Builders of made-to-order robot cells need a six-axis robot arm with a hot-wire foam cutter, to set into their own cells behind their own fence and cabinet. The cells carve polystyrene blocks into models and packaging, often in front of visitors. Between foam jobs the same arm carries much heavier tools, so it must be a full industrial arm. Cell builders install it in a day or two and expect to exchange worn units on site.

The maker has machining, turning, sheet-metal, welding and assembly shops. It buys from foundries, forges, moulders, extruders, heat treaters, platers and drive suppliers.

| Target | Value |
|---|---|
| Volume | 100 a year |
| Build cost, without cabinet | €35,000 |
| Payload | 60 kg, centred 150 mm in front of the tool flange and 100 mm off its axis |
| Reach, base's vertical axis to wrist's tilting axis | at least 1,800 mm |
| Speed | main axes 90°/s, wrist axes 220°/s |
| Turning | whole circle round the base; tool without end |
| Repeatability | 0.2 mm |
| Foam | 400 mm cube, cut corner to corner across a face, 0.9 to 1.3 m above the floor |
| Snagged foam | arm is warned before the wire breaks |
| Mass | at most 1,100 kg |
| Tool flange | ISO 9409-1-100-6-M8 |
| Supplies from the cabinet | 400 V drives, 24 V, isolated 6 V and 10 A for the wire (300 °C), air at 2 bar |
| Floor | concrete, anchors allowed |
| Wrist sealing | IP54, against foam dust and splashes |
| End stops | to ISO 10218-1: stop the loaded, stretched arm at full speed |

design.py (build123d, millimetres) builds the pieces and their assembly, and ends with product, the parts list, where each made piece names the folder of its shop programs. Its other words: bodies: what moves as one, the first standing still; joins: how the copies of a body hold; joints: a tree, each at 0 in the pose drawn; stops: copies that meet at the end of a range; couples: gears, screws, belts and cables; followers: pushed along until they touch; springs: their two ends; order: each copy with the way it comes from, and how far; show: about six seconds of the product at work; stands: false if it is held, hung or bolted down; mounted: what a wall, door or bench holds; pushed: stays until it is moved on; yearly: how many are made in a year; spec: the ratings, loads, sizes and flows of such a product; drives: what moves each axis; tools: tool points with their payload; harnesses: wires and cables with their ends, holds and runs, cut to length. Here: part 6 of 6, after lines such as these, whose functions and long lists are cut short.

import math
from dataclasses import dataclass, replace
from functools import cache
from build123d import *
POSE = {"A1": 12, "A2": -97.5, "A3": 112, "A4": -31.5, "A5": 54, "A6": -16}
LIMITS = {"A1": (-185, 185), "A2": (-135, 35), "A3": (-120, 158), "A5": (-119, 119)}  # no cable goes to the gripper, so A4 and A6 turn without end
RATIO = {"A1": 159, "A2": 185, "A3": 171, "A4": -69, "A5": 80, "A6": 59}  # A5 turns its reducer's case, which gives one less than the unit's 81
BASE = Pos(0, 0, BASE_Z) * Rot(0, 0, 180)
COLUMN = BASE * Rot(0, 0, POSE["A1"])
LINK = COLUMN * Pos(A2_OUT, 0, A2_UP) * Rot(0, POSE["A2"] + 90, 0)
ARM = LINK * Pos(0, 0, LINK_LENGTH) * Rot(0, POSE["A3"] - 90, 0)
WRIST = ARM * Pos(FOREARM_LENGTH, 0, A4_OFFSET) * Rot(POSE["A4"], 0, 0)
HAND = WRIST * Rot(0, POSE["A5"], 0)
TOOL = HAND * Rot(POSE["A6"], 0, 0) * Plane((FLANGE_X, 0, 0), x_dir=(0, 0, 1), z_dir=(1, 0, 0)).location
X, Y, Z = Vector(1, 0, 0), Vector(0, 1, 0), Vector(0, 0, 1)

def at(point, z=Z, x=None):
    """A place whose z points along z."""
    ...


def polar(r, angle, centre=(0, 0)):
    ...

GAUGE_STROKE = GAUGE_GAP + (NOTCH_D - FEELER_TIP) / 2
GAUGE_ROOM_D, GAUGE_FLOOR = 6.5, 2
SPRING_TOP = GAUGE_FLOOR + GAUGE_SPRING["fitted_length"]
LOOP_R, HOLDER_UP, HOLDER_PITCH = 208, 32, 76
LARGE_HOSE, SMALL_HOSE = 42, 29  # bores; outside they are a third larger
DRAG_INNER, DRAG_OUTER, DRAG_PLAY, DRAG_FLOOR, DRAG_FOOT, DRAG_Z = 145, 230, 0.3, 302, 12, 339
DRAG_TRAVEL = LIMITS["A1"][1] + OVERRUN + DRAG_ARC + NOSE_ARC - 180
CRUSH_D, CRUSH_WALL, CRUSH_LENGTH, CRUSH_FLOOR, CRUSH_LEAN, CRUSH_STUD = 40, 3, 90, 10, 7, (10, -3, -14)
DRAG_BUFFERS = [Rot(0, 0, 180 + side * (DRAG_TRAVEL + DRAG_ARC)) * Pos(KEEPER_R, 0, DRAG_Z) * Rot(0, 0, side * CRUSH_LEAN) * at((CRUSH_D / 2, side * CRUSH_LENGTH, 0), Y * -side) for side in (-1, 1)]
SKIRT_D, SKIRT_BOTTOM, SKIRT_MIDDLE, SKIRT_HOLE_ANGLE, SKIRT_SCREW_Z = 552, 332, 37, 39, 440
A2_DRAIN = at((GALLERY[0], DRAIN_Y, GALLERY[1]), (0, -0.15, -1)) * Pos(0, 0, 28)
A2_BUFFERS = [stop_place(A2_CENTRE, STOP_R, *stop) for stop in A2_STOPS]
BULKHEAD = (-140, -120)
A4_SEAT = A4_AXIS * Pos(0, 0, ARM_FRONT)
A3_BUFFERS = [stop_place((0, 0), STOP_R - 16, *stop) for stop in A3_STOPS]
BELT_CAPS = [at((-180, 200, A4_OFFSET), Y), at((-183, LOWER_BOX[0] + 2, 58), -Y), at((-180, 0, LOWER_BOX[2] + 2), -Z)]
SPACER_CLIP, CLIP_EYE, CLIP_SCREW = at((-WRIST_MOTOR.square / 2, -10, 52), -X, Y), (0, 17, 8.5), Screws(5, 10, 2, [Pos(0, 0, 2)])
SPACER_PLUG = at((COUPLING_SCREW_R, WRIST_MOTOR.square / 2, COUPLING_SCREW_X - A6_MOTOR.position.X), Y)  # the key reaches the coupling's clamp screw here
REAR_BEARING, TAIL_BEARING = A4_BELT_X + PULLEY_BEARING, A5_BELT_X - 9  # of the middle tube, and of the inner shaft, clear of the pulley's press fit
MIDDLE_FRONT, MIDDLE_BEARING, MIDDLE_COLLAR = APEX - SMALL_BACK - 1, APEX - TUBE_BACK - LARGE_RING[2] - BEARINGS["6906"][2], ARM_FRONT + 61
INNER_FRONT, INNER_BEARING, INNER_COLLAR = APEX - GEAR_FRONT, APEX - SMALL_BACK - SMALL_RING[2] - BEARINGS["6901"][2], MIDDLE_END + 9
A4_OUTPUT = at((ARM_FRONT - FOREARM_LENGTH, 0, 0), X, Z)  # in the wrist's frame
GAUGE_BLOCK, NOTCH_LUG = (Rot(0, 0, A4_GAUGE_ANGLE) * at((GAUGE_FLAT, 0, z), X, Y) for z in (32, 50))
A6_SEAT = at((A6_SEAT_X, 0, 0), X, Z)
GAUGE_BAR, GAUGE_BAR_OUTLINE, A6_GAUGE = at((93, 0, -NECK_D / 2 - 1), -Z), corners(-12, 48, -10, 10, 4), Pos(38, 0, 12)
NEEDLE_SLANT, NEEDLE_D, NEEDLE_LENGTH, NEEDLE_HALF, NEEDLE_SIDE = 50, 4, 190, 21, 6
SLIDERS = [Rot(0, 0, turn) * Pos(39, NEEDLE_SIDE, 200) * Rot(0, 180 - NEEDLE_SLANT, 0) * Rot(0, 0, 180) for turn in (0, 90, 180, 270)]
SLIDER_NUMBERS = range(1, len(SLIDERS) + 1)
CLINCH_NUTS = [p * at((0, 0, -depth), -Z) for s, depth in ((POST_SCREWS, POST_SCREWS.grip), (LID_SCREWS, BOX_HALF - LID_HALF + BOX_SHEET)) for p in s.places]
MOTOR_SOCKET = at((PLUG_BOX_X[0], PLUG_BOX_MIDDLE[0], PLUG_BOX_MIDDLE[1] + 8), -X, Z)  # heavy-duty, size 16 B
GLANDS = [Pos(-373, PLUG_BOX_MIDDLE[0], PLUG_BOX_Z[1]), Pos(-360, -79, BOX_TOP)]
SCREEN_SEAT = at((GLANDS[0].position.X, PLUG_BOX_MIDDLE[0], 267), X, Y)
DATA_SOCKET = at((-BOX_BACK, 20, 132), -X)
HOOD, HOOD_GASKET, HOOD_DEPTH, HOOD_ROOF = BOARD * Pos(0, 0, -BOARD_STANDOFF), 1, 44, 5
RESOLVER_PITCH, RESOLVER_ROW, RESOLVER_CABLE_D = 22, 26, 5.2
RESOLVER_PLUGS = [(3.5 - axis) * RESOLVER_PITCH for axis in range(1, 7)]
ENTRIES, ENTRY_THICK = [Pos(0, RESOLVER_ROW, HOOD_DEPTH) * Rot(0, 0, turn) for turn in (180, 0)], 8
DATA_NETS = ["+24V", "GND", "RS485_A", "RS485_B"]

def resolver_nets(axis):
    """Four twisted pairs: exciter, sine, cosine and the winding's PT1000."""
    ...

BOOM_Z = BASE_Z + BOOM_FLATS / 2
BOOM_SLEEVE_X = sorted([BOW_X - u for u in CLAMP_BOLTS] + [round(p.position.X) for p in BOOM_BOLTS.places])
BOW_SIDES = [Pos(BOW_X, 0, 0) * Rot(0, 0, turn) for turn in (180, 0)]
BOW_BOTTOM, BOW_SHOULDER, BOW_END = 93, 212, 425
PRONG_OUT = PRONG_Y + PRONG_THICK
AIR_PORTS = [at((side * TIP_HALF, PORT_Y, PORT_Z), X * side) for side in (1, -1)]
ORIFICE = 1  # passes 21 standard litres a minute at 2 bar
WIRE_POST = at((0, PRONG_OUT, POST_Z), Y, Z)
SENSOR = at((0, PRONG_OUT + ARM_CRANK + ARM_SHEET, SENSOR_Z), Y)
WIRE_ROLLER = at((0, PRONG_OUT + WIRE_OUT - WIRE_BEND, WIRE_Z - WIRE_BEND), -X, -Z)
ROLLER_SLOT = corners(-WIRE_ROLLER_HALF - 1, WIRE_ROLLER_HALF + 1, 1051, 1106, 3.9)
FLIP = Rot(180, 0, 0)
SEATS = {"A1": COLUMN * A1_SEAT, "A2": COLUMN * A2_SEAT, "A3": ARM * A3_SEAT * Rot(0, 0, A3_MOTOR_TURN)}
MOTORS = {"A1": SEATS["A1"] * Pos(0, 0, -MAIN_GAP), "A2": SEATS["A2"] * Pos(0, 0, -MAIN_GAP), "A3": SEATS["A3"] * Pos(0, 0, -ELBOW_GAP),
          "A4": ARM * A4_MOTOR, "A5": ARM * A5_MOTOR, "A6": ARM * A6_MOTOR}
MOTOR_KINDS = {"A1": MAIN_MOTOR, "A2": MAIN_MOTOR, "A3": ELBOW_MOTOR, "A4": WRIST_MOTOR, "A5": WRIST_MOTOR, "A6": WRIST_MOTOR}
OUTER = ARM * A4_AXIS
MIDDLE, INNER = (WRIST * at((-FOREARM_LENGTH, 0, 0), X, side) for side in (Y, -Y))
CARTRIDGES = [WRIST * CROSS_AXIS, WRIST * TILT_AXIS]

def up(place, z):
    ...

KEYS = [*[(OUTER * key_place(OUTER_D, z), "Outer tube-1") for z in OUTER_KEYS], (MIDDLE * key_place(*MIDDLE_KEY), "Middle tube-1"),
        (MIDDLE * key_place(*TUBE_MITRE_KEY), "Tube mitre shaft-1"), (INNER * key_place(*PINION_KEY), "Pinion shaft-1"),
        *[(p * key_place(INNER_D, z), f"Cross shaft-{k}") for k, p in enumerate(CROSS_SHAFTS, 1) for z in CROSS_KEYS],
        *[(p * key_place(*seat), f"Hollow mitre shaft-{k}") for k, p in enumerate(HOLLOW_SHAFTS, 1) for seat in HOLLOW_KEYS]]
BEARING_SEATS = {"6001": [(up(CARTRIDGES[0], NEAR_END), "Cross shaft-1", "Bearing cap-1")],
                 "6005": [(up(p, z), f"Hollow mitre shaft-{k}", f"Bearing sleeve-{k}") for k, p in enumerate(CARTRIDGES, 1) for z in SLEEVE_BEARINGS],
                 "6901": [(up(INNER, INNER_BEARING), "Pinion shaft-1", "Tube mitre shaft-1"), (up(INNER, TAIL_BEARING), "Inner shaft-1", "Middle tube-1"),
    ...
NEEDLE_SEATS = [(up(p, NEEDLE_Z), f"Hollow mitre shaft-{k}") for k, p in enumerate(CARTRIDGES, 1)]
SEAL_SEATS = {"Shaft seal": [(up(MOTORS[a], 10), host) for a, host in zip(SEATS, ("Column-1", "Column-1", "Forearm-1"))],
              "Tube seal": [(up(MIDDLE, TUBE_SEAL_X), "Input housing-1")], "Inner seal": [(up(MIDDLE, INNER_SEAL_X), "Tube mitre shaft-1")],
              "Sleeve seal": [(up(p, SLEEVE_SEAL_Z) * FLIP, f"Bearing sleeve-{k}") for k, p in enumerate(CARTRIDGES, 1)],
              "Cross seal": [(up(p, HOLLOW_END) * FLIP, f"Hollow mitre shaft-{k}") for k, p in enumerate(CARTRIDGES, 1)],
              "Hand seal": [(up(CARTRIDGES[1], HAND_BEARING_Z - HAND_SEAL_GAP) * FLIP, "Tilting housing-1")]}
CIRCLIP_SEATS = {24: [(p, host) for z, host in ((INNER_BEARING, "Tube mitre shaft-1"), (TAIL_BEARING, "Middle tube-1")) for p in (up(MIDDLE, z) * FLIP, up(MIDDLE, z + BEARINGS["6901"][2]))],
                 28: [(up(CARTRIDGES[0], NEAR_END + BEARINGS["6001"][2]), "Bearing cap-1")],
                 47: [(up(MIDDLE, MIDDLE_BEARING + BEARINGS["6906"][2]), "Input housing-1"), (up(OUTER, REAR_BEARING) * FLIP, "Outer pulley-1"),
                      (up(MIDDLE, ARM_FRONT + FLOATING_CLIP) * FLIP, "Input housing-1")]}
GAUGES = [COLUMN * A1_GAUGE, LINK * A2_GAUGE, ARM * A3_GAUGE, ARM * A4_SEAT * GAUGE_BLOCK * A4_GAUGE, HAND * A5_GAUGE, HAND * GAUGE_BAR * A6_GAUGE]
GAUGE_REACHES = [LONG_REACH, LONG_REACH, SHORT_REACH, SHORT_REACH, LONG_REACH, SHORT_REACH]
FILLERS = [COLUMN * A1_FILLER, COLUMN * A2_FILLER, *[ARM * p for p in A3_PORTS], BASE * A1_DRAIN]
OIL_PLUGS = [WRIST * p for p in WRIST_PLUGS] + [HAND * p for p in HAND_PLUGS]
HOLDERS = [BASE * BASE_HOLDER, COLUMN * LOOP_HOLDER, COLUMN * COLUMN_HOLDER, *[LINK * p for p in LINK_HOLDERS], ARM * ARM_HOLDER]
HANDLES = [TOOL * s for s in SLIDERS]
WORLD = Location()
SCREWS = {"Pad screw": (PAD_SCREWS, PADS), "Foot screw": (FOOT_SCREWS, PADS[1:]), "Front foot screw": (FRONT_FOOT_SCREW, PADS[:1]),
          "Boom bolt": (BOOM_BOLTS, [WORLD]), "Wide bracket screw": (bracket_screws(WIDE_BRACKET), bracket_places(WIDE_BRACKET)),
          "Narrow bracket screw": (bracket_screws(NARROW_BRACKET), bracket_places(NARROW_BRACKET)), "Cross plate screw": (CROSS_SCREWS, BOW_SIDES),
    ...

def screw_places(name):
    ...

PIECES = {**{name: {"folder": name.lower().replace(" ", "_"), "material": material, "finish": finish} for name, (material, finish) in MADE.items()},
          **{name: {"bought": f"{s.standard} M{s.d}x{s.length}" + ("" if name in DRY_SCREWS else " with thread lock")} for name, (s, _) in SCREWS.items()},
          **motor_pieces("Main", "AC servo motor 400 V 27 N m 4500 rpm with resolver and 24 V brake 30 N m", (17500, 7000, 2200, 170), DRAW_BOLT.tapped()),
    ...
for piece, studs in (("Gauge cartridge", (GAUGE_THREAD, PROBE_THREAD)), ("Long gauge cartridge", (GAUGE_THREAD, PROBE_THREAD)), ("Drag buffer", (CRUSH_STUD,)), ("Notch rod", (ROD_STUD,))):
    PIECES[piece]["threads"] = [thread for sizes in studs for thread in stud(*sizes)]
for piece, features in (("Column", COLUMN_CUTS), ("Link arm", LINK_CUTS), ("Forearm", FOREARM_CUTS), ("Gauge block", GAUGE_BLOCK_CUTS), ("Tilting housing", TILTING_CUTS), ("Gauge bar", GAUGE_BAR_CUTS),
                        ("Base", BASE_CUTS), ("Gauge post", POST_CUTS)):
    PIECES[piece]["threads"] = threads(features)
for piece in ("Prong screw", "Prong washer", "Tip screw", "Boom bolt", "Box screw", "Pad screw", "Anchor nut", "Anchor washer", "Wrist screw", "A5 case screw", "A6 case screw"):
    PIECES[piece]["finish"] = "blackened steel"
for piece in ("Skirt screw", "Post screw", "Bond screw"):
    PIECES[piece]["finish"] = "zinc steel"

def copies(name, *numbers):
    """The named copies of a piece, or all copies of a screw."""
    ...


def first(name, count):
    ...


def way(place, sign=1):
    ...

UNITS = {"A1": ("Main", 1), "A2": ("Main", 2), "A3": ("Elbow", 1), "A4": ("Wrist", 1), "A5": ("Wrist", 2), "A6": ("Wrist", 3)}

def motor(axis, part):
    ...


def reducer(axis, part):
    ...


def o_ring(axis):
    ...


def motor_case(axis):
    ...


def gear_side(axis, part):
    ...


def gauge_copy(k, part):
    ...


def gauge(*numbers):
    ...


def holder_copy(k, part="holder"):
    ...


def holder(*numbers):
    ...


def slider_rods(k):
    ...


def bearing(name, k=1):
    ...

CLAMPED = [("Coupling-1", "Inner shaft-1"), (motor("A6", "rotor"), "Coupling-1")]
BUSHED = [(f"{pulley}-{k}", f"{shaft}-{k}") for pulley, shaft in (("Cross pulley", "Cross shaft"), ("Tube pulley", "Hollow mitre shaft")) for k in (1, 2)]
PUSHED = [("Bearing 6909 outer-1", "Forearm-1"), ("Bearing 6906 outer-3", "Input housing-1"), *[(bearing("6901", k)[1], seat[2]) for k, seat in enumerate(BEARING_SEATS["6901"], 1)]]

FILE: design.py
# Each copy that is pressed on or in, and what it sits on. The motors' pulleys go on warm at the bench, so that no force passes their bearings
PRESSED = [("Outer pulley-1", "Outer tube-1"), ("Motor pulley-1", motor("A4", "rotor")), ("Motor pulley-2", motor("A5", "rotor")),
           ("Tube mitre gear-1", "Tube mitre shaft-1"), ("Middle pulley-1", "Middle tube-1"), *[(f"Hollow mitre gear-{k}", f"Hollow mitre shaft-{k}") for k in (1, 2)],
           ("Small mitre gear-1", "Pinion shaft-1"), ("Cross mitre gear-1", "Cross shaft-1"), ("Small mitre gear-2", reducer("A6", "input")),
           *[(f"{name}-{k}", host) for name, seats in {"Key": KEYS, "Needle bearing": NEEDLE_SEATS, **SEAL_SEATS}.items() for k, (_, host) in enumerate(seats, 1)],
           *[pair for name, seats in BEARING_SEATS.items() for k, (_, *hosts) in enumerate(seats, 1) for pair in zip(bearing(name, k), hosts) if pair not in PUSHED],
           *[(dowel, reducer("A1", "case")) for dowel in first("Dog dowel", 2)],
           ("Stop pin-1", "Wrist body-1"), ("Centre pin-1", "Wrist body-1"), ("Flange pin-1", "Tool flange-1"), *[(c, "Forearm-1") for c in (*first("Belt cap", 3), "Plate pin-1", "Plate diamond pin-1")]]
CLIPPED = [(f"Circlip {bore}-{k}", host) for bore, seats in CIRCLIP_SEATS.items() for k, (_, host) in enumerate(seats, 1)]
BODIES = {"frame": ["Stand plate-1"], "drag block": ["Drag block-1"],
          "column": ["Column-1", *first("Drum skirt", 2), *copies("Skirt screw"), *gear_side("A1", "case"), *gear_side("A2", "case"), *motor_case("A1"), *motor_case("A2"),
                     "Stop dog-1", *copies("Dog screw"), *first("Stop buffer", 2), *gauge(1), *first("Filler plug", 2), "Drain pipe-1", "Drain pipe O-ring-1", *holder(2, 3)],
          "link arm": ["Link arm-1", *gear_side("A2", "output"), *gear_side("A3", "output"), "Shoulder ring-1", "Elbow ring-1", *gauge(2), *holder(4, 5)],
          "forearm": ["Forearm-1", *gear_side("A3", "case"), *gear_side("A4", "case"), *[c for a in ("A3", "A4", "A5", "A6") for c in motor_case(a)], "Motor plate-1", "Motor spacer-1",
                      *first("Nut bar", 4), "Cable clip-1", "Clip screw-1", "Clip post-1", "Drilling plug-1", *copies("Motor plate screw"), *copies("Stop buffer", 3, 4), *copies("Filler plug", 3, 4),
                      "Gauge block-1", *copies("Gauge block screw"), *gauge(3, 4), *first("Rear belt", 2), *holder(6),
                      *first("Bar keeper", 2), *copies("Bar keeper screw"), "Bearing retainer-1", *copies("Retainer screw")],
          "wrist": ["Wrist body-1", "Wrist ring-1", "Input housing-1", "Belt cover-1", "Bearing cap-1", *first("Bearing sleeve", 2), *gear_side("A4", "output"), *gear_side("A5", "output"),
                    *[c for s in ("Wrist", "Input housing", "Sleeve", "Cover", "Bearing cap", "Notch lug", "A5 roller", "A6 roller") for c in copies(f"{s} screw")], *first("Oil plug", 3),
                    "Notch lug-1", *first("Wrist belt", 2), *first("Tension roller", 2), "Roller post-1"],
          "hand": ["Tilting housing-1", *gear_side("A5", "case"), *gear_side("A6", "case"), *copies("Oil plug", 4, 5), "Gauge bar-1", *copies("Gauge bar screw"), *gauge(5, 6)],
          "flange": ["Tool flange-1", *gear_side("A6", "output"), "Gripper adapter-1", "Gripper stem-1", "Gripper head-1", *first("Grip bush", len(SLIDERS)), "Foam block-1",
                     *[c for s in ("Adapter", "Stem", "Head") for c in copies(f"{s} screw")]],
          **{f"{a} rotor": [motor(a, "rotor"), reducer(a, "input"), f"Draw bolt-{a[1]}", f"Draw bolt seal-{a[1]}"] for a in SEATS}, **{f"{a} rotor": [motor(a, "rotor")] for a in ("A4", "A5")},
          "A4 shaft": ["Outer tube-1", reducer("A4", "input")], "A5 shaft": ["Middle tube-1", "Large spline sleeve-1"], "A5 mitre shaft": ["Tube mitre shaft-1", "Large setting ring-1"],
          "A6 rotor": ["Inner shaft-1", "Small spline sleeve-1", *copies("Coupling screw")], "A6 pinion shaft": ["Pinion shaft-1", "Small setting ring-1"],
          **{f"gauge pin {k}": [gauge_copy(k, "pin"), *copies("Gauge clip", 2 * k - 1, 2 * k)] for k in range(1, len(GAUGES) + 1)},
          "A5 cross shaft": ["Cross shaft-1", "Small setting ring-2"], "A5 input": ["Cross shaft-2", reducer("A5", "input"), "Cross draw screw-1"],
          "A6 cross shaft": ["Hollow mitre shaft-1", "Gear shim-1"], "A6 idler": ["Hollow mitre shaft-2", "Gear shim-2"], "A6 input": [reducer("A6", "input")],
          **{f"slider {k}": [f"Handle-{k}", *slider_rods(k)] for k in SLIDER_NUMBERS}}
for guest, host in CLAMPED + BUSHED + PRESSED + PUSHED + CLIPPED:
    next(members for members in BODIES.values() if host in members).append(guest)
JOINS = [*[[a, b, "press"] for a, b in BUSHED + PRESSED], *[[a, b, "clamp"] for a, b in CLAMPED], *[[pin, "Stand plate-1", "press"] for pin in ["Base pin-1", "Diamond pin-1"]],
         ["Power socket-1", "Power plug-1", "snap"],  # a hinged lever that is swung over the hood's pegs
         ["Large spline sleeve-1", "Middle tube-1", "glue"], ["Small spline sleeve-1", "Inner shaft-1", "glue"], *[[f"Wire eye-{k}", f"Tip block-{k}", "glue"] for k in (1, 2)],
         *[[f"Sensor target-{k}", f"Prong-{k}", "glue"] for k in (1, 2)], *[[holder_copy(k, "cap"), holder_copy(k), "snap"] for k in range(1, len(HOLDERS) + 1)],
         *[[nut, "Connection box-1" if k < 2 else "Box lid-1", "press"] for k, nut in enumerate(first("Clinch nut", len(CLINCH_NUTS)))],
         *[[c, f"Handle-{k}", "glue"] for k in SLIDER_NUMBERS for c in slider_rods(k)], *[[bush, "Gripper head-1", "glue"] for bush in first("Grip bush", len(SLIDERS))]]


def hinge(name, on, moves, place, sign=1):
    travel = {"range": [end - POSE[name] for end in LIMITS[name]]} if name in LIMITS else {}
    return {"name": name, "type": "hinge", "on": on, "moves": moves, "at": place.position, "axis": way(place, sign), **travel}


# For each axis: the link that carries its gauge, the angle at which it is mastered, and the piece with the notch
MASTERING = [("column", 0, "Notch rod-1"), ("link arm", -90, "Column-1"), ("forearm", 90, "Link arm-1"), ("forearm", 0, "Notch lug-1"), ("hand", 0, "Wrist body-1"), ("hand", 0, "Tool flange-1")]
# Each shaft of the wrist is hinged on the link against which its gears count. Counted against the forearm, as the controller drives them,
# the A5 motor turns by A4 - 80 A5 and the A6 motor by A4 - A5 - 59 A6. The couples give the last term of each, and the belts leave out the others
JOINTS = [hinge("A1", "frame", "column", SEATS["A1"], -1), hinge("A2", "column", "link arm", SEATS["A2"], -1), hinge("A3", "link arm", "forearm", SEATS["A3"], -1),
          hinge("A4", "forearm", "wrist", up(ARM * A4_SEAT, 20)), hinge("A5", "wrist", "hand", CARTRIDGES[1], -1), hinge("A6", "hand", "flange", up(HAND * A6_SEAT, 14)),
          *[hinge(name, on, name, place, sign) for name, on, place, sign in (
              ("A1 rotor", "column", MOTORS["A1"], -1), ("A2 rotor", "column", MOTORS["A2"], -1), ("A3 rotor", "forearm", MOTORS["A3"], -1),
              ("A4 rotor", "forearm", MOTORS["A4"], 1), ("A5 rotor", "forearm", MOTORS["A5"], 1), ("A4 shaft", "forearm", up(OUTER, BULKHEAD[0]), 1),
              ("A5 shaft", "wrist", up(MIDDLE, REAR_BEARING), 1), ("A6 rotor", "wrist", up(INNER, TAIL_BEARING), 1),
              ("A5 mitre shaft", "wrist", up(MIDDLE, MIDDLE_BEARING), 1), ("A6 pinion shaft", "wrist", up(INNER, INNER_BEARING), 1), ("A5 cross shaft", "wrist", CARTRIDGES[0], 1),
              ("A5 input", "wrist", CARTRIDGES[1], -1), ("A6 cross shaft", "wrist", CARTRIDGES[0], 1), ("A6 idler", "hand", CARTRIDGES[1], 1), ("A6 input", "hand", HAND * A6_SEAT, 1))],
          {**hinge("drag block", "frame", "drag block", up(BASE, DRAG_FLOOR)), "range": [-DRAG_TRAVEL, DRAG_TRAVEL]},
          *[{"name": f"gauge pin {k}", "type": "slide", "on": link, "moves": f"gauge pin {k}", "at": p.position, "axis": way(p, -1), "range": [0, GAUGE_STROKE],
             "after": {f"A{k}": angle - POSE[f"A{k}"]}} for k, (p, (link, angle, _)) in enumerate(zip(GAUGES, MASTERING), 1)],
          *[{"name": f"slider {k}", "type": "slide", "on": "flange", "moves": f"slider {k}", "at": p.position, "axis": way(p), "range": [0, NEEDLE_LENGTH], "comes_out": True,
             "holds_by": [f"Grip bush-{k}", f"Handle pin-{k}"]} for k, p in enumerate(HANDLES, 1)]]

COUPLES = [*[{"follows": follower, "drive": a, "ratio": sign * RATIO[a], "between": [reducer(a, "input"), reducer(a, part)], "unit": True} for a, follower, sign, part in (
               ("A1", "A1 rotor", -1, "output"), ("A2", "A2 rotor", 1, "output"), ("A3", "A3 rotor", -1, "output"), ("A4", "A4 shaft", 1, "output"), ("A5", "A5 input", -1, "case"), ("A6", "A6 input", 1, "output"))],
           {"follows": "A4 rotor", "drive": "A4 shaft", "between": ["Motor pulley-1", "Outer pulley-1"], "belt": "Rear belt-1"},
           {"follows": "A5 cross shaft", "drive": "A5 input", "between": ["Cross pulley-1", "Cross pulley-2"], "belt": "Wrist belt-2"},
           {"follows": "A5 mitre shaft", "drive": "A5 cross shaft", "ratio": -1, "between": ["Tube mitre gear-1", "Cross mitre gear-1"]},
           {"follows": "A5 shaft", "drive": "A5 mitre shaft", "ratio": 1, "between": ["Large spline sleeve-1", "Tube mitre shaft-1"]},
           {"follows": "A5 rotor", "drive": "A5 shaft", "between": ["Motor pulley-2", "Middle pulley-1"], "belt": "Rear belt-2"},
           {"follows": "A6 idler", "drive": "A6 input", "ratio": -1, "between": ["Hollow mitre gear-2", "Small mitre gear-2"]},
           {"follows": "A6 cross shaft", "drive": "A6 idler", "between": ["Tube pulley-1", "Tube pulley-2"], "belt": "Wrist belt-1"},
           {"follows": "A6 pinion shaft", "drive": "A6 cross shaft", "ratio": 1, "between": ["Small mitre gear-1", "Hollow mitre gear-1"]},
           {"follows": "A6 rotor", "drive": "A6 pinion shaft", "ratio": 1, "between": ["Small spline sleeve-1", "Pinion shaft-1"]}]


def put(names, direction=None, travel=60):
    names = [names] if isinstance(names, str) else names
    direction = way(direction) if isinstance(direction, Location) else direction
    return [{"put": names} if direction is None else {"put": names, "from": direction, "travel": travel}]


def drive_in(name, *numbers, spare=2):
    """The screws of a pattern, those that point one way in one step."""
    steps = {}
    for k, place in enumerate(screw_places(name), 1):
        if not numbers or k in numbers:
            steps.setdefault(tuple(round(v, 5) + 0 for v in way(place)), []).append(f"{name}-{k}")
    return [{"put": names, "from": direction, "travel": SCREWS[name][0].length + SCREWS[name][0].sunk + spare} for direction, names in steps.items()]


def thread_in(name, centre, lift=1, piece=None):
    """Screws, or their washers, that are brought in from the side, toward the middle of their pattern, and then down."""
    return [{"put": [f"{piece or name}-{k}"], "path": [way(p) * (SCREWS[name][0].length + lift), (p.position - centre.position).project_to_plane(Plane((0, 0, 0), z_dir=way(p)))]}
            for k, p in enumerate(screw_places(name), 1)]


def group(name, steps, direction, travel):
    return [{"group": name, "steps": steps}] + put("@" + name, direction, travel)


def key_in(*numbers):
    return [step for k in numbers for step in put(f"Key-{k}", Plane(KEYS[k - 1][0]).x_dir, 6)]


def in_turn(names, direction, travel=60):
    return [step for name in names for step in put(name, direction, travel)]


def plugs_in(name, places, *numbers):
    return [step for k in numbers for step in put(f"{name}-{k}", places[k - 1], 20)]


def gauge_in(k):
    place = GAUGES[k - 1]
    aside = -Plane(place).x_dir
    pin = put(gauge_copy(k, "pin")) + put(f"Gauge clip-{2 * k}", aside, 8)
    unit = put(gauge_copy(k, "cartridge")) + put(f"Gauge spring-{k}", place, 20) + group(f"pin {k}", pin, place, 60) + put(f"Gauge clip-{2 * k - 1}", aside, 8)
    return group(f"gauge {k}", unit, place, GAUGE_REACHES[k - 1] + 2) + put(f"Gauge cap-{k}", place, 20)


def belt_on(name):
    # The belts are endless and go on slack: a wrist belt with its pulleys, before their bushes are tight; a rear belt is laid round its flanged pulley while the belt room is open
    return [{"put": [name], "in_place": "wound"}]


def motor_in(axis, more=()):
    unit = put([motor(axis, part) for part in ("stator", "rotor", "brake", "resolver")])
    if axis in SEATS:
        unit += put(reducer(axis, "input"), MOTORS[axis], 70) + in_turn([f"Draw bolt seal-{axis[1]}", f"Draw bolt-{axis[1]}"], MOTORS[axis], 240)
    return group(f"{axis} motor", unit + list(more), way(MOTORS[axis], -1), 400) + drive_in(f"{axis} motor screw")


def reducer_in(axis, direction):
    if axis in SEATS:
        unit = put([reducer(axis, part) for part in ("case", "output")]) + [{"put": [o_ring(axis)], "in_place": "opened"}]
    else:
        unit = put([reducer(axis, part) for part in ("case", "output", "input")])
    return group(f"{axis} reducer", unit, direction, 300)


def holder_on(k):
    return put(holder_copy(k), -NEAR if k in (4, 5) else HOLDERS[k - 1], 120) + drive_in("Holder screw", 2 * k - 1, 2 * k)


def cartridge(k):
    out = way(CARTRIDGES[k - 1])
    steps = (put(f"Hollow mitre shaft-{k}") + in_turn([bearing("6005", 2 * k - 1), f"Gear shim-{k}"], -out) + key_in(8 + 2 * k) + put(f"Hollow mitre gear-{k}", -out)
             + put(f"Needle bearing-{k}", out) + group(f"sleeve {k}", put(f"Bearing sleeve-{k}") + put(f"Sleeve seal-{k}", -out), out, 90)
             + put(bearing("6005", 2 * k), out) + key_in(9 + 2 * k) + (put("Cross shaft-2", out, 200) + key_in(8) if k == 2 else []))
    return group(f"cartridge {k}", steps, out, 220) + drive_in("Sleeve screw", *range(4 * k - 3, 4 * k + 1))


def prong_on(k):
    side = BOW_SIDES[k - 1]
    out, three, four = way(side * WIRE_POST), range(3 * k - 2, 3 * k + 1), range(4 * k - 3, 4 * k + 1)
    tip = put(f"Tip block-{k}") + put(f"Wire eye-{k}", -out) + put(f"Wire roller-{k}", out) + put(f"Roller pin-{k}", side * WIRE_ROLLER)
    prong = (put(f"Prong-{k}") + put(f"Sensor target-{k}", out) + put(f"Wire post-{k}", out) + put(f"Post nut-{k}", -out) + group(f"tip {k}", tip, -out, 60)
             + drive_in("Tip screw", *four) + put(f"Hose fitting-{k}", -X) + put(f"Port plug-{k}", X) + put(f"Wire anvil-{k}", out))
    arm = put(f"Sensor arm-{k}") + put(f"Distance sensor-{k}", out) + put(f"Sensor nut-{2 * k - 1}", out) + put(f"Sensor nut-{2 * k}", -out)
    return (put(copies("Root insert", *four), out) + group(f"prong {k}", prong, out, 100) + drive_in("Terminal screw", k) + group(f"sensor arm {k}", arm, out, 60)
            + put(copies("Prong washer", *three), out) + drive_in("Prong screw", *three))


AHEAD, NEAR, SIDE = way(OUTER), way(SEATS["A2"], -1), way(CARTRIDGES[0])
STAND_STEPS = (put([*first("Foot plate", 3), "Support plate-1"]) + put(first("Anchor stud", 9), Z) + put(first("Anchor washer", 9), Z) + put(first("Anchor nut", 9), Z)
               + put(first("Levelling pad", 4), Z) + drive_in("Pad screw") + put(first("Levelling spacer", 4), Z) + put("Stand plate-1", Z) + drive_in("Foot screw")
               + drive_in("Front foot screw") + put(["Base pin-1", "Diamond pin-1"], Z))
COLUMN_STEPS = (put("Column-1") + plugs_in("Filler plug", FILLERS, 1, 2) + in_turn(["Drain pipe O-ring-1", "Drain pipe-1"], COLUMN * A2_DRAIN, 150) + holder_on(2) + holder_on(3) + gauge_in(1)
                + reducer_in("A1", -Z) + drive_in("A1 case screw") + put(first("Dog dowel", 2), -Z, 70) + put("Stop dog-1", -Z) + drive_in("Dog screw")
                + [s for k, b in enumerate(A2_BUFFERS, 1) for s in put(f"Stop buffer-{k}", COLUMN * b, 20)])
BASE_STEPS = (put("Base-1") + [{"put": names, "path": [Z * 80, Y * -200]} for names in ([holder_copy(1)], first("Holder screw", 2))] + plugs_in("Filler plug", FILLERS, 5)
              + [{"put": [f"Drag buffer-{k}"], "path": [way(BASE * p) * (1 - CRUSH_STUD[2]), Z * 80]} for k, p in enumerate(DRAG_BUFFERS, 1)]
              + put(["Drain O-ring-1", "Drag block-1"], Z, 80) + put("Drag keeper-1", Z) + drive_in("Drag keeper screw"))
MAIN_AXIS_STEPS = (group("base", BASE_STEPS + group("column", COLUMN_STEPS, Z, 300) + drive_in("A1 output screw"), Z, 100)
                   + thread_in("Base bolt", BASE, 25, "Base washer") + thread_in("Base bolt", BASE, 25) + put("Shaft seal-1", Z, 400) + motor_in("A1")
                   + reducer_in("A2", -NEAR) + drive_in("A2 case screw") + put("Shaft seal-2", NEAR, 200) + motor_in("A2")
                   + put("Link arm-1", -NEAR) + put("Shoulder ring-1", -NEAR, 150) + drive_in("A2 output screw") + gauge_in(2)
                   + group("forearm", put("Forearm-1") + [s for k, b in enumerate(A3_BUFFERS, 3) for s in put(f"Stop buffer-{k}", ARM * b, 20)] + gauge_in(3)
                           + plugs_in("Filler plug", FILLERS, 3, 4) + reducer_in("A3", -NEAR) + drive_in("A3 case screw") + put("Shaft seal-3", NEAR) + holder_on(6), NEAR, 120)
                   + put("Elbow ring-1", -NEAR, 150) + drive_in("A3 output screw") + holder_on(4) + holder_on(5) + motor_in("A3"))
# Shaft pack, input unit and wrist are built on the bench, where each shaft stands on its own far end under the press. On the robot they only slide together
SHAFT_STEPS = (put("Outer tube-1") + in_turn([bearing("6909"), "Bearing retainer-1"], -AHEAD, 70) + key_in(1, 2) + put("Outer pulley-1", -AHEAD)
               + group("middle tube", put("Middle tube-1") + put("Large spline sleeve-1", AHEAD) + put(bearing("6906", 2), -AHEAD), -AHEAD, 650)
               + put("Circlip 47-2", -AHEAD) + key_in(3) + put("Middle pulley-1", -AHEAD)
               + group("inner shaft", put("Inner shaft-1") + put("Small spline sleeve-1", AHEAD), -AHEAD, 660) + in_turn(["Circlip 24-4", bearing("6901", 2), "Circlip 24-3"], -AHEAD))
INPUT_STEPS = (put("Input housing-1") + in_turn(["Tube seal-1", "Tube mitre shaft-1"], AHEAD, 90) + in_turn([bearing("6906"), "Circlip 47-1", "Large setting ring-1"], AHEAD)
               + in_turn([bearing("6906", 3), "Circlip 47-3"], -AHEAD) + key_in(4) + put("Tube mitre gear-1", AHEAD)
               + group("pinion shaft", put("Pinion shaft-1") + put(bearing("6901", 3), -AHEAD), -AHEAD, 140)
               + in_turn(["Inner seal-1", "Circlip 24-1", bearing("6901"), "Circlip 24-2", "Small setting ring-1"], AHEAD) + key_in(5) + put("Small mitre gear-1", AHEAD))
HAND_STEPS = (put("Tilting housing-1") + in_turn(["Hand seal-1", bearing("6911")], SIDE)
              + group("A6 unit", put([reducer("A6", part) for part in ("case", "output", "input")]) + put("Small mitre gear-2", way(TOOL, -1)), TOOL, 120)
              + drive_in("A6 case screw") + reducer_in("A5", -SIDE) + drive_in("A5 case screw") + plugs_in("Oil plug", OIL_PLUGS, 4, 5)
              + gauge_in(5) + put("Gauge bar-1", HAND * GAUGE_BAR) + drive_in("Gauge bar screw") + gauge_in(6))
CAP_STEPS = (put("Cross shaft-1") + key_in(6) + in_turn(["Cross mitre gear-1", "Small setting ring-2"], -SIDE)
             + group("cap", put("Bearing cap-1") + in_turn([bearing("6001"), "Circlip 28-1"], SIDE), -SIDE, 60))
# The hand is lined up by its cartridge and the centre pin before its output screws are tightened
WRIST_STEPS = (put("Wrist body-1") + group("input unit", INPUT_STEPS, -AHEAD, 120) + drive_in("Input housing screw")
               + group("hand", HAND_STEPS, AHEAD, 200) + cartridge(2) + in_turn(["Cross draw screw-1", "Centre pin-1"], -SIDE, 80) + drive_in("A5 output screw")
               + put("Stop pin-1", SIDE, 70) + cartridge(1) + group("cross shaft", CAP_STEPS, -SIDE, 220) + drive_in("Bearing cap screw")
               + put(first("Cross seal", 2), SIDE) + put(first("Tube pulley", 2), SIDE) + belt_on("Wrist belt-1") + put("Tension roller-1", SIDE) + drive_in("A6 roller screw")
               + key_in(7, 9) + put(first("Cross pulley", 2), SIDE) + belt_on("Wrist belt-2") + in_turn(["Roller post-1", "Tension roller-2"], SIDE) + drive_in("A5 roller screw")
               + put("Belt cover-1", SIDE) + drive_in("Cover screw") + plugs_in("Oil plug", OIL_PLUGS, 1, 2, 3))
FOREARM_STEPS = (group("shaft pack", SHAFT_STEPS, -AHEAD, 660) + drive_in("Retainer screw", spare=60)
                 + reducer_in("A4", AHEAD) + drive_in("A4 case screw") + put("Gauge block-1", ARM * A4_SEAT * GAUGE_BLOCK) + drive_in("Gauge block screw") + gauge_in(4)
                 + put("Wrist ring-1", AHEAD) + drive_in("A4 output screw") + group("wrist", WRIST_STEPS, AHEAD, 120) + thread_in("Wrist screw", WRIST)
                 + put("Notch lug-1", WRIST * A4_OUTPUT * NOTCH_LUG) + drive_in("Notch lug screw"))
WRIST_MOTOR_STEPS = (belt_on("Rear belt-1") + belt_on("Rear belt-2") + put(["Plate pin-1", "Plate diamond pin-1"], -AHEAD)
                     + group("motor plate", put("Motor plate-1") + in_turn([first("Nut bar", 4), first("Bar keeper", 2)], AHEAD) + drive_in("Bar keeper screw"), -AHEAD, 100)
                     + drive_in("Motor plate screw") + motor_in("A4", put("Motor pulley-1", AHEAD)) + motor_in("A5", put("Motor pulley-2", AHEAD))
                     + put("Motor spacer-1", -AHEAD, 100) + motor_in("A6", put("Coupling-1", AHEAD) + drive_in("Coupling screw")) + put("Drilling plug-1", MOTORS["A6"] * SPACER_PLUG)
                     + plugs_in("Belt cap", [ARM * p for p in BELT_CAPS], 1, 2, 3) + put("Clip post-1", NEAR) + put("Cable clip-1", -NEAR, 20) + drive_in("Clip screw"))
BOX_STEPS = (put("Drum rear-1", Vector(1, 1, 0), 400) + drive_in("Drum screw", 4, 5, 6) + put("Box floor-1", X) + put("Earth lock washer-1", Z, 20) + drive_in("Earth screw")
             + group("connection box", put("Connection box-1") + put(first("Clinch nut", 2), Y) + put(first("Board standoff", 6), -X) + drive_in("Standoff screw") + put("Converter board-1", -X, 170)
                     + drive_in("Board screw") + put("Data socket-1", X) + put("Data socket nut-1", -X) + put("Plug box-1", -Y) + put(first("Plug box washer", 2), Y, 12) + drive_in("Plug box screw")
                     + in_turn(["Hood gasket-1", "Converter hood-1"], -X, 170) + put(first("Hood washer", 4), X, 20) + drive_in("Hood screw")
                     + drive_in("Bond screw") + put("Bond nut-1", Y, 20) + put("Box earth washer-1", -X) + drive_in("Box earth screw")
                     + put("Power socket-1", X) + drive_in("Socket screw") + put("Power plug-1", X) + put("Hose gland-1", Z) + drive_in("Gland screw", 1, 2, 3, 4, spare=20), X, 200)
             + drive_in("Box screw") + group("gauge post", put("Gauge post-1") + put("Notch rod-1", Z, 20), -Y, 100) + drive_in("Post screw"))
# What closes over the arm's harness. The lid is threaded over the free ends of the motor cables, which only then go through the outer hose into the plug box
CLOSING_STEPS = (put("Cable entry-1", -Z, 12) + put("Cable entry-2", Z, 12) + drive_in("Entry screw") + [s for k, p in enumerate(HOLDERS, 1) for s in put(holder_copy(k, "cap"), p, 12)]
                 + group("lid", put("Box lid-1") + put(copies("Clinch nut", 3, 4), -Y) + put("Clinch nut-5", Y) + put("Hose gland-2", Z) + drive_in("Gland screw", 5, 6, 7, 8, spare=20), Z, 50)
                 + drive_in("Lid screw") + put("Screen clamp-1", -X, 35) + drive_in("Screen clamp screw", spare=20))
SKIRT_WAY = Plane(COLUMN * Rot(0, 0, SKIRT_MIDDLE)).x_dir  # both halves come from the front; the first is slid round to the back
COVER_STEPS = (put("Plug box lid-1", -Y, 100) + drive_in("Plug lid screw") + put("Drum front-1", Vector(-1, -1, 0), 400) + drive_in("Drum screw", 1, 2, 3)
               + [{**put("Drum skirt-2", SKIRT_WAY, 400)[0], "turn": {"at": BASE.position, "axis": Z, "angle": 180}}] + put("Drum skirt-1", SKIRT_WAY, 400) + drive_in("Skirt screw"))
# The brackets are bolted to the boom first, and so take its true width
BOOM_STEPS = (put("Boom-1") + put(first("Boom sleeve", len(BOOM_SLEEVE_X)), Y, 100)
              + [s for k, side in ((1, -Y), (2, Y)) for s in put([f"{name}-{k}" for name in ("Wide bracket", "Narrow bracket", "Boom cheek")], side)]
              + drive_in("Boom bolt") + put(first("Boom nut", 6), Y, 20))
BOW_STEPS = (group("boom", BOOM_STEPS, Z, 100) + drive_in("Wide bracket screw", spare=80) + drive_in("Narrow bracket screw", spare=80)
             + group("crosspiece", put("Cross plate-2") + put(["Near clamp block-1", "Far clamp block-1", *first("Corner block", 2)], -X) + drive_in("Cross plate screw", *range(11, 21))
                     + put("Cross plate-1", -X) + drive_in("Cross plate screw", *range(1, 11)), -X, 250)
             + put(first("Clamp washer", 2), -Y) + drive_in("Clamp block screw", spare=40) + put("Boom cap-1", -X) + drive_in("Boom cap screw") + prong_on(1) + prong_on(2)
             + [{"put": ["Cutting wire-1"], "in_place": "threaded"}] + put("Wire set screw-1", -Y) + put("Wire set screw-2", Y))
GRIPPER_STEPS = (put("Tool flange-1", TOOL) + drive_in("A6 output screw") + put("Flange pin-1", TOOL) + put("Gripper adapter-1", TOOL) + drive_in("Adapter screw")
                 + put("Gripper stem-1", TOOL) + drive_in("Stem screw") + put("Gripper head-1", TOOL) + drive_in("Head screw")
                 + [s for k, p in enumerate(HANDLES, 1) for s in put(f"Grip bush-{k}", p)] + put("Foam block-1", TOOL)
                 + [s for k, p in enumerate(HANDLES, 1) for s in
                    group(f"slider {k}", put(f"Handle-{k}") + put(slider_rods(k), way(p, -1)), p, NEEDLE_LENGTH)])
# Rated and peak torque at the joint in N m, speed in degrees a second
RATINGS = {"A1": (3100, 7800, 128), "A2": (3100, 7800, 102), "A3": (1550, 3900, 128), "A4": (265, 670, 260), "A5": (245, 610, 245), "A6": (165, 410, 322)}
ARM_GRAMS, CELL_GRAMS = 665000, 310000


# ---------------------------------------------------------------- Wiring
# The cabinet, which is left out, takes 400 V three-phase. Its two-channel stop circuit opens the drives' contactors, drops the brakes and cuts the wire's heat.
#   560 V link, one inverter an axis (A1 and A2 13 A, A3 9 A, A4 to A6 4.5 A without end): Power plug, then a screened cable to each motor
#     A2 takes 12 A to hold the payload at full reach, and 16 A and more only while it speeds up
#   Earth: from the power socket's leading earth contact, on its frame, to a screw in the plug box and one in the base; a core of each cable to its motor's case
#   Screens: at the motors all round in the metal M23 plugs; at the base in the plug box's screen clamp (motor cables) and in the hood's metal entry (resolver cables)
#   24 V, one brake output an axis (1 A each): two cores of the same cables
#   24 V 0.5 A and RS-485: Data socket to J7 of the converter board, which has a 0.75 A fuse and makes 12 V for the exciter and 3.3 V for its controller
#   Resolvers and winding temperatures: J1 to J6 of that board, a screened cable of four twisted pairs each
#   Heater, isolated, 6 V and 10 A at most: a lead to the terminal screw of each prong, and through the prongs and their posts to 1.2 m of cutting wire
#     Its controller holds the wire at 0.77 ohm, which is 300 C and takes 7 A and 38 W in still air; the full 6 V cannot take it over 350 C
#   24 V 0.1 A and a 0 to 10 V input: a cable to each distance sensor; cooling air at 2 bar: a hose to each tip
def way_points(frame, *points):
    return [(frame * Pos(p)).position for p in points]


def breakout(frame, point, along):
    place = frame * at(point, along)
    return {"at": place.position, "along": way(place)}


def end(on, by, place, **more):
    return {"on": on, "by": by, "at": place.position, "out": way(place), **more}


def motor_cable(axis):
    section, d, amps = {"Main": (4, 13, 13), "Elbow": (2.5, 11, 9), "Wrist": (1, 8, 4.5)}[UNITS[axis][0]]
    cores = (("U", "brown", amps), ("V", "black", amps), ("PE", "green-yellow", 0), ("BRAKE+", "red", 1), ("BRAKE-", "blue", 1), ("W", "grey", amps))
    return {"kind": f"6x{section} screened robot cable 600 V", "d": d, "from": "power", "to": f"{axis} power",
            "cores": [[f"{axis}_{net}", str(6 * int(axis[1]) - 6 + pin), str(pin), colour, load] for pin, (net, colour, load) in enumerate(cores, 1)]}


def resolver_cable(axis):
    colours = ("white", "brown", "green", "yellow", "grey", "pink", "red", "blue")
    return {"kind": "4x2x0.14 screened twisted-pair robot cable", "d": RESOLVER_CABLE_D, "from": f"J{axis[1]}", "to": f"{axis} resolver",
            "cores": [[net, str(pin), str(pin), colour, 0.03] for pin, (net, colour) in enumerate(zip(resolver_nets(axis[1]), colours), 1)]}


def in_hose(bore, *via):
    return {"via": list(via), "cover": f"conduit {bore}"}


LID_ON = "Lid screw-3"
ARM_HARNESS = {
    # Made, tested and plugged to the board on the bench, drawn in from the base and laid in the open saddles; its power contacts are pushed into their insert last, when the lid is on
    "name": "Arm", "after": "Post screw-1",
    "ends": {"power": end("Power socket-1", "heavy-duty", BASE * MOTOR_SOCKET * at((0, 0, -32), X), drawn="Power socket-1", amps=16, fitted_in_place=True, after=LID_ON),
             "box earth": {"on": "Box earth screw-1", "by": "ring M5", "at": screw_places("Box earth screw")[0].position, "out": -Y, "row": -X, "after": LID_ON},
             "earth": {"on": "Earth screw-1", "by": "ring M8", "at": screw_places("Earth screw")[0].position, "out": X, "row": Z},
             **{f"J{k}": {"board": "Converter board-1", "ref": f"J{k}", "keyed": "numbered sleeve", "after": "Hood screw-1"} for k in range(1, 7)},
             **{f"{a} {which}": end(motor(a, "stator"), plug, MOTORS[a] * MOTOR_KINDS[a].socket(which), keyed="numbered sleeve")
                for a in MOTORS for which, plug in (("power", "M23 6"), ("resolver", "M23 12"))}},
    "holds": {**{f"gland {k}": {"by": f"Hose gland-{k}", **breakout(BASE * p, (0, 0, 12), Z), "after": LID_ON} for k, p in enumerate(GLANDS, 1)},
              "screens": {"by": "Screen clamp-1", **breakout(BASE * SCREEN_SEAT, (0, 0, 0), Y), "after": "Screen clamp screw-1"},
              **{f"holder {k}": {"by": holder_copy(k, "cap"), **breakout(p, (0, 0, HOLDER_UP), X)} for k, p in enumerate(HOLDERS, 1)},
              **{f"entry {k}": {"by": "Cable entry-2", **breakout(BASE * HOOD * ENTRIES[1], (u, 0, ENTRY_THICK / 2), Z)} for k, u in enumerate(RESOLVER_PLUGS, 1)},
              "window": breakout(BASE, (-262, 0, 125), (0.6, 0.65, -0.45)), "shoulder": breakout(COLUMN, (88, 205, 673), Y),
              "elbow": breakout(ARM, (-103, 128, 123), (-0.77, 0, -0.64)), "clip": {"by": "Cable clip-1", **breakout(MOTORS["A6"] * SPACER_CLIP, CLIP_EYE, X)}},
    "runs": [["power", 49, "screens", 30, "gland 1"], ["power", 125, *way_points(BASE, (-375, 184, 225), (-380, 184, 175)), "box earth"],
             in_hose(LARGE_HOSE, "gland 1", 550, *way_points(WORLD, (400, -165, 540), (432, -110, 618), (442, -40, 640), (432, 48, 622), (392, 92, 545)), "gland 2"),
             {"via": ["gland 2", 270, *way_points(BASE, (-345, -80, 225), (-310, -52, 160)), "window"], "cover": "ties"},
             ["gland 2", 320, *way_points(BASE, (-372, -85, 200), (-365, -88, 85)), "earth"],
             *[[f"J{k}", 28, f"entry {k}", length, "window"] for k, length in enumerate((175, 165, 155, 150, 155, 155), 1)],
             in_hose(LARGE_HOSE, "window", 195, *way_points(BASE, (-205, 78, 95)), "holder 1"),
             # The loop that rolls round the pedestal as A1 turns
             in_hose(LARGE_HOSE, "holder 1", 1530, *way_points(BASE, *[(*polar(LOOP_R + 10, a), z) for a, z in
                                                                       ((90, 75), (45, 80), (8, 135), (-7, 268), (8, 400), (45, 455), (100, 457), (155, 457))]), "holder 2"),
             in_hose(LARGE_HOSE, "holder 2", 335, *way_points(COLUMN, (-165, -150, 468), (-95, -192, 508), (-30, -210, 548)), "holder 3"),
             in_hose(SMALL_HOSE, "holder 3", 735, *way_points(COLUMN, (208, -262, 558), (315, -295, 596), (372, -325, 680), (365, -345, 800), (338, -295, 905)), "holder 4", 585, "holder 5"),
             in_hose(SMALL_HOSE, "holder 5", 1210, *way_points(LINK, (0, -320, 790), (0, -380, 830)),
                     *way_points(ARM, (120, -420, 25), (238, -320, 76), (245, -94, 86), (240, 50, 88), (212, 108, 92)), "holder 6"),
             in_hose(SMALL_HOSE, "holder 6", 285, *way_points(ARM, (70, 127, 152), (-20, 128, 160)), "elbow"),
             ["holder 3", 720, *way_points(COLUMN, (100, -208, 570), (135, -200, 630), (80, -215, 700), (-90, -245, 723), (-158, -185, 723)), "A1 power"],
             ["holder 3", 595, *way_points(COLUMN, (100, -200, 570), (128, -190, 630), (75, -190, 740), (-80, -185, 805), (-135, -145, 811)), "A1 resolver"],
             {"via": ["holder 3", 535, *way_points(COLUMN, (90, -205, 560), (128, -160, 590), (120, -40, 650), (116, 90, 670)), "shoulder"], "cover": "ties"},
             ["shoulder", 415, *way_points(COLUMN, (130, 280, 705), (150, 285, 790), (175, 225, 905)), "A2 power"],
             ["shoulder", 360, *way_points(COLUMN, (150, 290, 705), (160, 296, 785), (205, 290, 880)), "A2 resolver"],
             ["elbow", 260, *way_points(ARM, (-172, 145, 45), (-182, 158, -25)), "A3 power"],
             ["elbow", 270, *way_points(ARM, (-155, 170, 60), (-165, 238, -20)), "A3 resolver"],
             ["elbow", 385, *way_points(ARM, (-172, 122, 20), (-185, 80, -68), (-198, 5, -80)), "A4 power"],
             ["elbow", 515, *way_points(ARM, (-168, 115, 20), (-185, 75, -95), (-235, -55, -100), (-285, -70, -72)), "A4 resolver"],
             ["elbow", 185, *way_points(ARM, (-175, 108, 60)), "A5 power"],
             ["elbow", 270, *way_points(ARM, (-175, 100, 56), (-270, 72, 58)), "A5 resolver"],
             {"via": ["elbow", 600, *way_points(ARM, (-165, 108, 20), (-175, 55, -85), (-215, -70, -78), (-255, -88, 20)), "clip"], "cover": "ties"},
             ["clip", 220, *way_points(ARM, (-262, -66, 205), (-275, -5, 236)), "A6 power"],
             ["clip", 330, *way_points(ARM, (-268, -70, 205), (-290, -10, 262), (-335, 75, 245)), "A6 resolver"]],
    "wires": [["PE", "power.PE", f"{screw}.1", "4 mm2 green-yellow 600 V", 0] for screw in ("earth", "box earth")],
    "cables": [cable(a) for cable in (motor_cable, resolver_cable) for a in MOTORS]}
DATA_HARNESS = {
    "name": "Data", "after": "Data socket nut-1",
    "ends": {"socket": end("Data socket-1", "solder", up(BASE * DATA_SOCKET, -12) * FLIP, row=Y, pitch=3), "J7": {"board": "Converter board-1", "ref": "J7"}},
    "runs": [{"via": ["socket", 80, *way_points(BASE, (-374, 45, 140)), "J7"], "cover": "twisted"}],
    "wires": [[net, f"socket.{pin}", f"J7.{pin}", f"AWG24 {colour}", 0.5] for pin, (net, colour) in enumerate(zip(DATA_NETS, ("red", "black", "white", "green")), 1)]}
# Ties through the boom's holes: x, and height over its middle
BOOM_TIES = {"under": (-1545, -50), "under rear": (-1215, -50), "top": (-1545, 42.5), "top middle": (-1305, 42.5), "top rear": (-1095, 42.5),
             "coil": (-825, 42.5), "coil end": (-735, 42.5)}
BOW_TAPES = {"near prong": ("Prong-1", (0, -PRONG_OUT - 5, 600), Z), "far prong": ("Prong-2", (0, PRONG_OUT + 5, 600), Z),
             "near edge": ("Prong-1", (61, 5 - PRONG_OUT, 400), Z), "far edge": ("Prong-2", (61, PRONG_OUT - 5, 400), Z),
             "near shoulder": ("Cross plate-2", (64, -285, 212), (0, 1, 0.8)), "far shoulder": ("Cross plate-2", (55, -10, 241), (-1, -0.1, 0)),
             "far back": ("Cross plate-2", (64, 300, 165), (0, 1, 0.4)),
             **{f"{name} keel": ("Cross plate-1", (-55, y, BOW_BOTTOM - 4), X) for name, y in (("near", -205), ("middle", -160), ("far", 100))}}
BOW_HARNESS = {
    "name": "Bow",  # its rings go on with the terminal screws
    "ends": {**{f"air {k}": end(f"Hose fitting-{k}", "fitting", up(side * port, 26)) for k, (side, port) in enumerate(zip(BOW_SIDES, AIR_PORTS), 1)},
             **{f"sensor {k}": end(f"Distance sensor-{k}", "lead", up(side * SENSOR, 34)) for k, side in enumerate(BOW_SIDES, 1)},
             **{f"heat {k}": {"on": f"Terminal screw-{k}", "by": "ring M10", "at": p.position, "out": -Z, "row": way(p)} for k, p in enumerate(screw_places("Terminal screw"), 1)},
             # Both go on to the cabinet through a duct in the floor
             "supply": {"by": "open", "at": (-650, 170, 0), "out": Z}, "signal": {"by": "open", "at": (-650, 220, 0), "out": Z}},
    "holds": {**{name: {"tie": "Boom-1", "at": (x, 0, BOOM_Z + z), "along": X} for name, (x, z) in BOOM_TIES.items()},
              **{name: {"by": "tape", "on": on, **breakout(BOW_SIDES[1], point, along)} for name, (on, point, along) in BOW_TAPES.items()}},
    "runs": [["air 1", 510, (-1831, -395, 1018), (-1849, -415, 975), (-1834, -435, 909), (-1770, -460, 800), (-1732, -450, 740), (-1730, -424, 690), "near prong",
              490, (-1730, -420, 500), (-1728, -434, 455), (-1690, -440, 390), (-1658, -400, 300), (-1660, -340, 205), "near shoulder",
              620, (-1700, -230, 290), (-1795, -215, 315), (-1880, -220, 285), (-1913, -220, 209), (-1878, -220, 124), "near keel", 330, (-1660, -90, 88), "under"],
             ["air 2", 545, (-1840, 395, 1005), (-1868, 415, 915), (-1835, 445, 815), (-1734, 452, 740), (-1730, 424, 690), "far prong",
              500, (-1730, 420, 500), (-1728, 434, 455), (-1690, 440, 390), (-1660, 400, 260), "far back", 400, (-1650, 160, 150), (-1605, 50, 215), "far shoulder",
              460, (-1790, 50, 246), (-1866, 110, 186), (-1880, 110, 118), "far keel", 266, (-1660, 40, 88), "under"],
             ["sensor 1", 445, (-1715, -495, 760), (-1690, -460, 560), "near edge",
              820, (-1655, -330, 285), (-1745, -175, 302), (-1847, -170, 309), (-1911, -170, 259), (-1923, -170, 198), (-1886, -170, 106), "middle keel", 296, (-1660, -60, 85), "under"],
             ["heat 1", 636, (-1765, -432, 205), (-1778, -395, 110), (-1770, -340, 76), (-1680, -110, 84), "under"],
             ["heat 2", 616, (-1702, 432, 205), (-1712, 395, 110), (-1712, 340, 76), (-1670, 110, 84), "under"],
             {"via": ["under", 330, "under rear", 690, (-1110, 30, 78), (-960, 110, 76), (-720, 160, 70), "supply"], "cover": "ties"},
             ["sensor 2", 445, (-1715, 495, 760), (-1690, 460, 560), "far edge", 640, (-1660, 380, 210), (-1640, 250, 150), (-1620, 40, 208), "top", 238, "top middle", 208, "top rear", 268, "coil"],
             {"via": ["coil", 354, (-778, -4, 216), (-745, -4, 272), (-760, -2, 322), (-796, 2, 322), (-811, 4, 272), (-780, 4, 216), "coil end"], "dressed": True},
             ["coil end", 380, (-700, 30, 200), (-680, 130, 170), (-660, 210, 110), "signal"]],
    "wires": [[net, f"heat {k}.1", f"supply.{k}", "4 mm2 black flex", 10] for k, net in ((1, "HEAT+"), (2, "HEAT-"))],
    "cables": [*[{"kind": "black PU hose 8x6", "d": 8, "from": f"air {k}", "to": "supply"} for k in (1, 2)],
               *[{"kind": "3x0.25 screened cable", "d": 4.5, "from": f"sensor {k}", "to": to, "amps": 0.1} for k, to in ((1, "supply"), (2, "signal"))]]}
# Axis angles and seconds: one side of the block is pushed over the wire, the opposite side is drawn back over it, and the piece is held out to be taken.
CUTTING_PATH = [(0, -102.5, 145.5, 0, -43, 60, 1), (0, -84, 129.5, 0, -45.5, 60, 0.5), (0, -71, 113, 0, -42, 60, 0.5),
                (0, -74, 110, 0, -36, 105, 0.35), (0, -73, 111, 0, -38, 200, 0.35), (0, -70, 113.5, 0, -43.5, 240, 0.35),
                (0, -83, 130, 0, -47, 240, 0.5), (0, -99.5, 146, 0, -46.5, 240, 0.5),
                (0, -110, 128, 0, 30, 300, 0.6), (70, -85, 100, 45, 40, 340, 1), (*POSE.values(), 1.2)]

product = {
    "name": "Six-axis industrial robot arm with hot-wire foam cutter",
    "yearly": 100,  # robot cells built to order
    "pieces": PIECES, "bodies": BODIES, "joins": JOINS, "joints": JOINTS, "couples": COUPLES, "harnesses": [ARM_HARNESS, DATA_HARNESS, BOW_HARNESS],
    "drives": [{"joint": a, "by": [motor(a, "stator"), motor(a, "rotor")], "rated": rated, "peak": peak, "speed": speed, "brake": True, **({"with": "A4"} if a in ("A5", "A6") else {})}
               for a, (rated, peak, speed) in RATINGS.items()],
    "followers": [{"joint": "drag block", "between": ["Drag block-1", "Stop dog-1"], "pushed": True}],
    "stops": [{"joint": "drag block", "at": side * DRAG_TRAVEL, "between": ["Drag block-1", f"Drag buffer-{k}"]} for k, side in ((1, -1), (2, 1))]
             + [{"joint": f"gauge pin {k}", "at": GAUGE_STROKE, "between": [gauge_copy(k, "pin"), notched]} for k, (_, _, notched) in enumerate(MASTERING, 1)],
    "springs": [{"copy": f"Gauge spring-{k}", "from": [link, up(p, GAUGE_FLOOR).position], "to": [f"gauge pin {k}", up(p, SPRING_TOP).position]}
                for k, (p, (link, _, _)) in enumerate(zip(GAUGES, MASTERING), 1)],
    "tools": [{"on": "Tool flange-1", "at": TOOL.position, "payload_kg": 60}],
    "order": STAND_STEPS + MAIN_AXIS_STEPS + FOREARM_STEPS + WRIST_MOTOR_STEPS + BOX_STEPS + CLOSING_STEPS + COVER_STEPS + BOW_STEPS + GRIPPER_STEPS,
    # The anchors go 125 mm into the concrete, and are drawn from the floor up; the foot plates are held by them
    "stands": False, "mounted": [*first("Anchor stud", 9), *first("Foot plate", 3)],
    "spec": {"grams": ARM_GRAMS + CELL_GRAMS, "mates": [["Tool flange-1", "PCD 100"]], "hot": {"Cutting wire-1": 300},
             "flows": [{"of": "air", "bar": 2, "in": up(side * port, 20).position, "out": (side * Pos(0, PRONG_OUT - 2, ROLLER_SLOT[0][1] + 4)).position, "bore": ORIFICE} for side, port in zip(BOW_SIDES, AIR_PORTS)]},
    "show": [{"move": {a: angle - POSE[a] for a, angle in zip(POSE, angles)}, "seconds": seconds} for *angles, seconds in CUTTING_PATH],
}
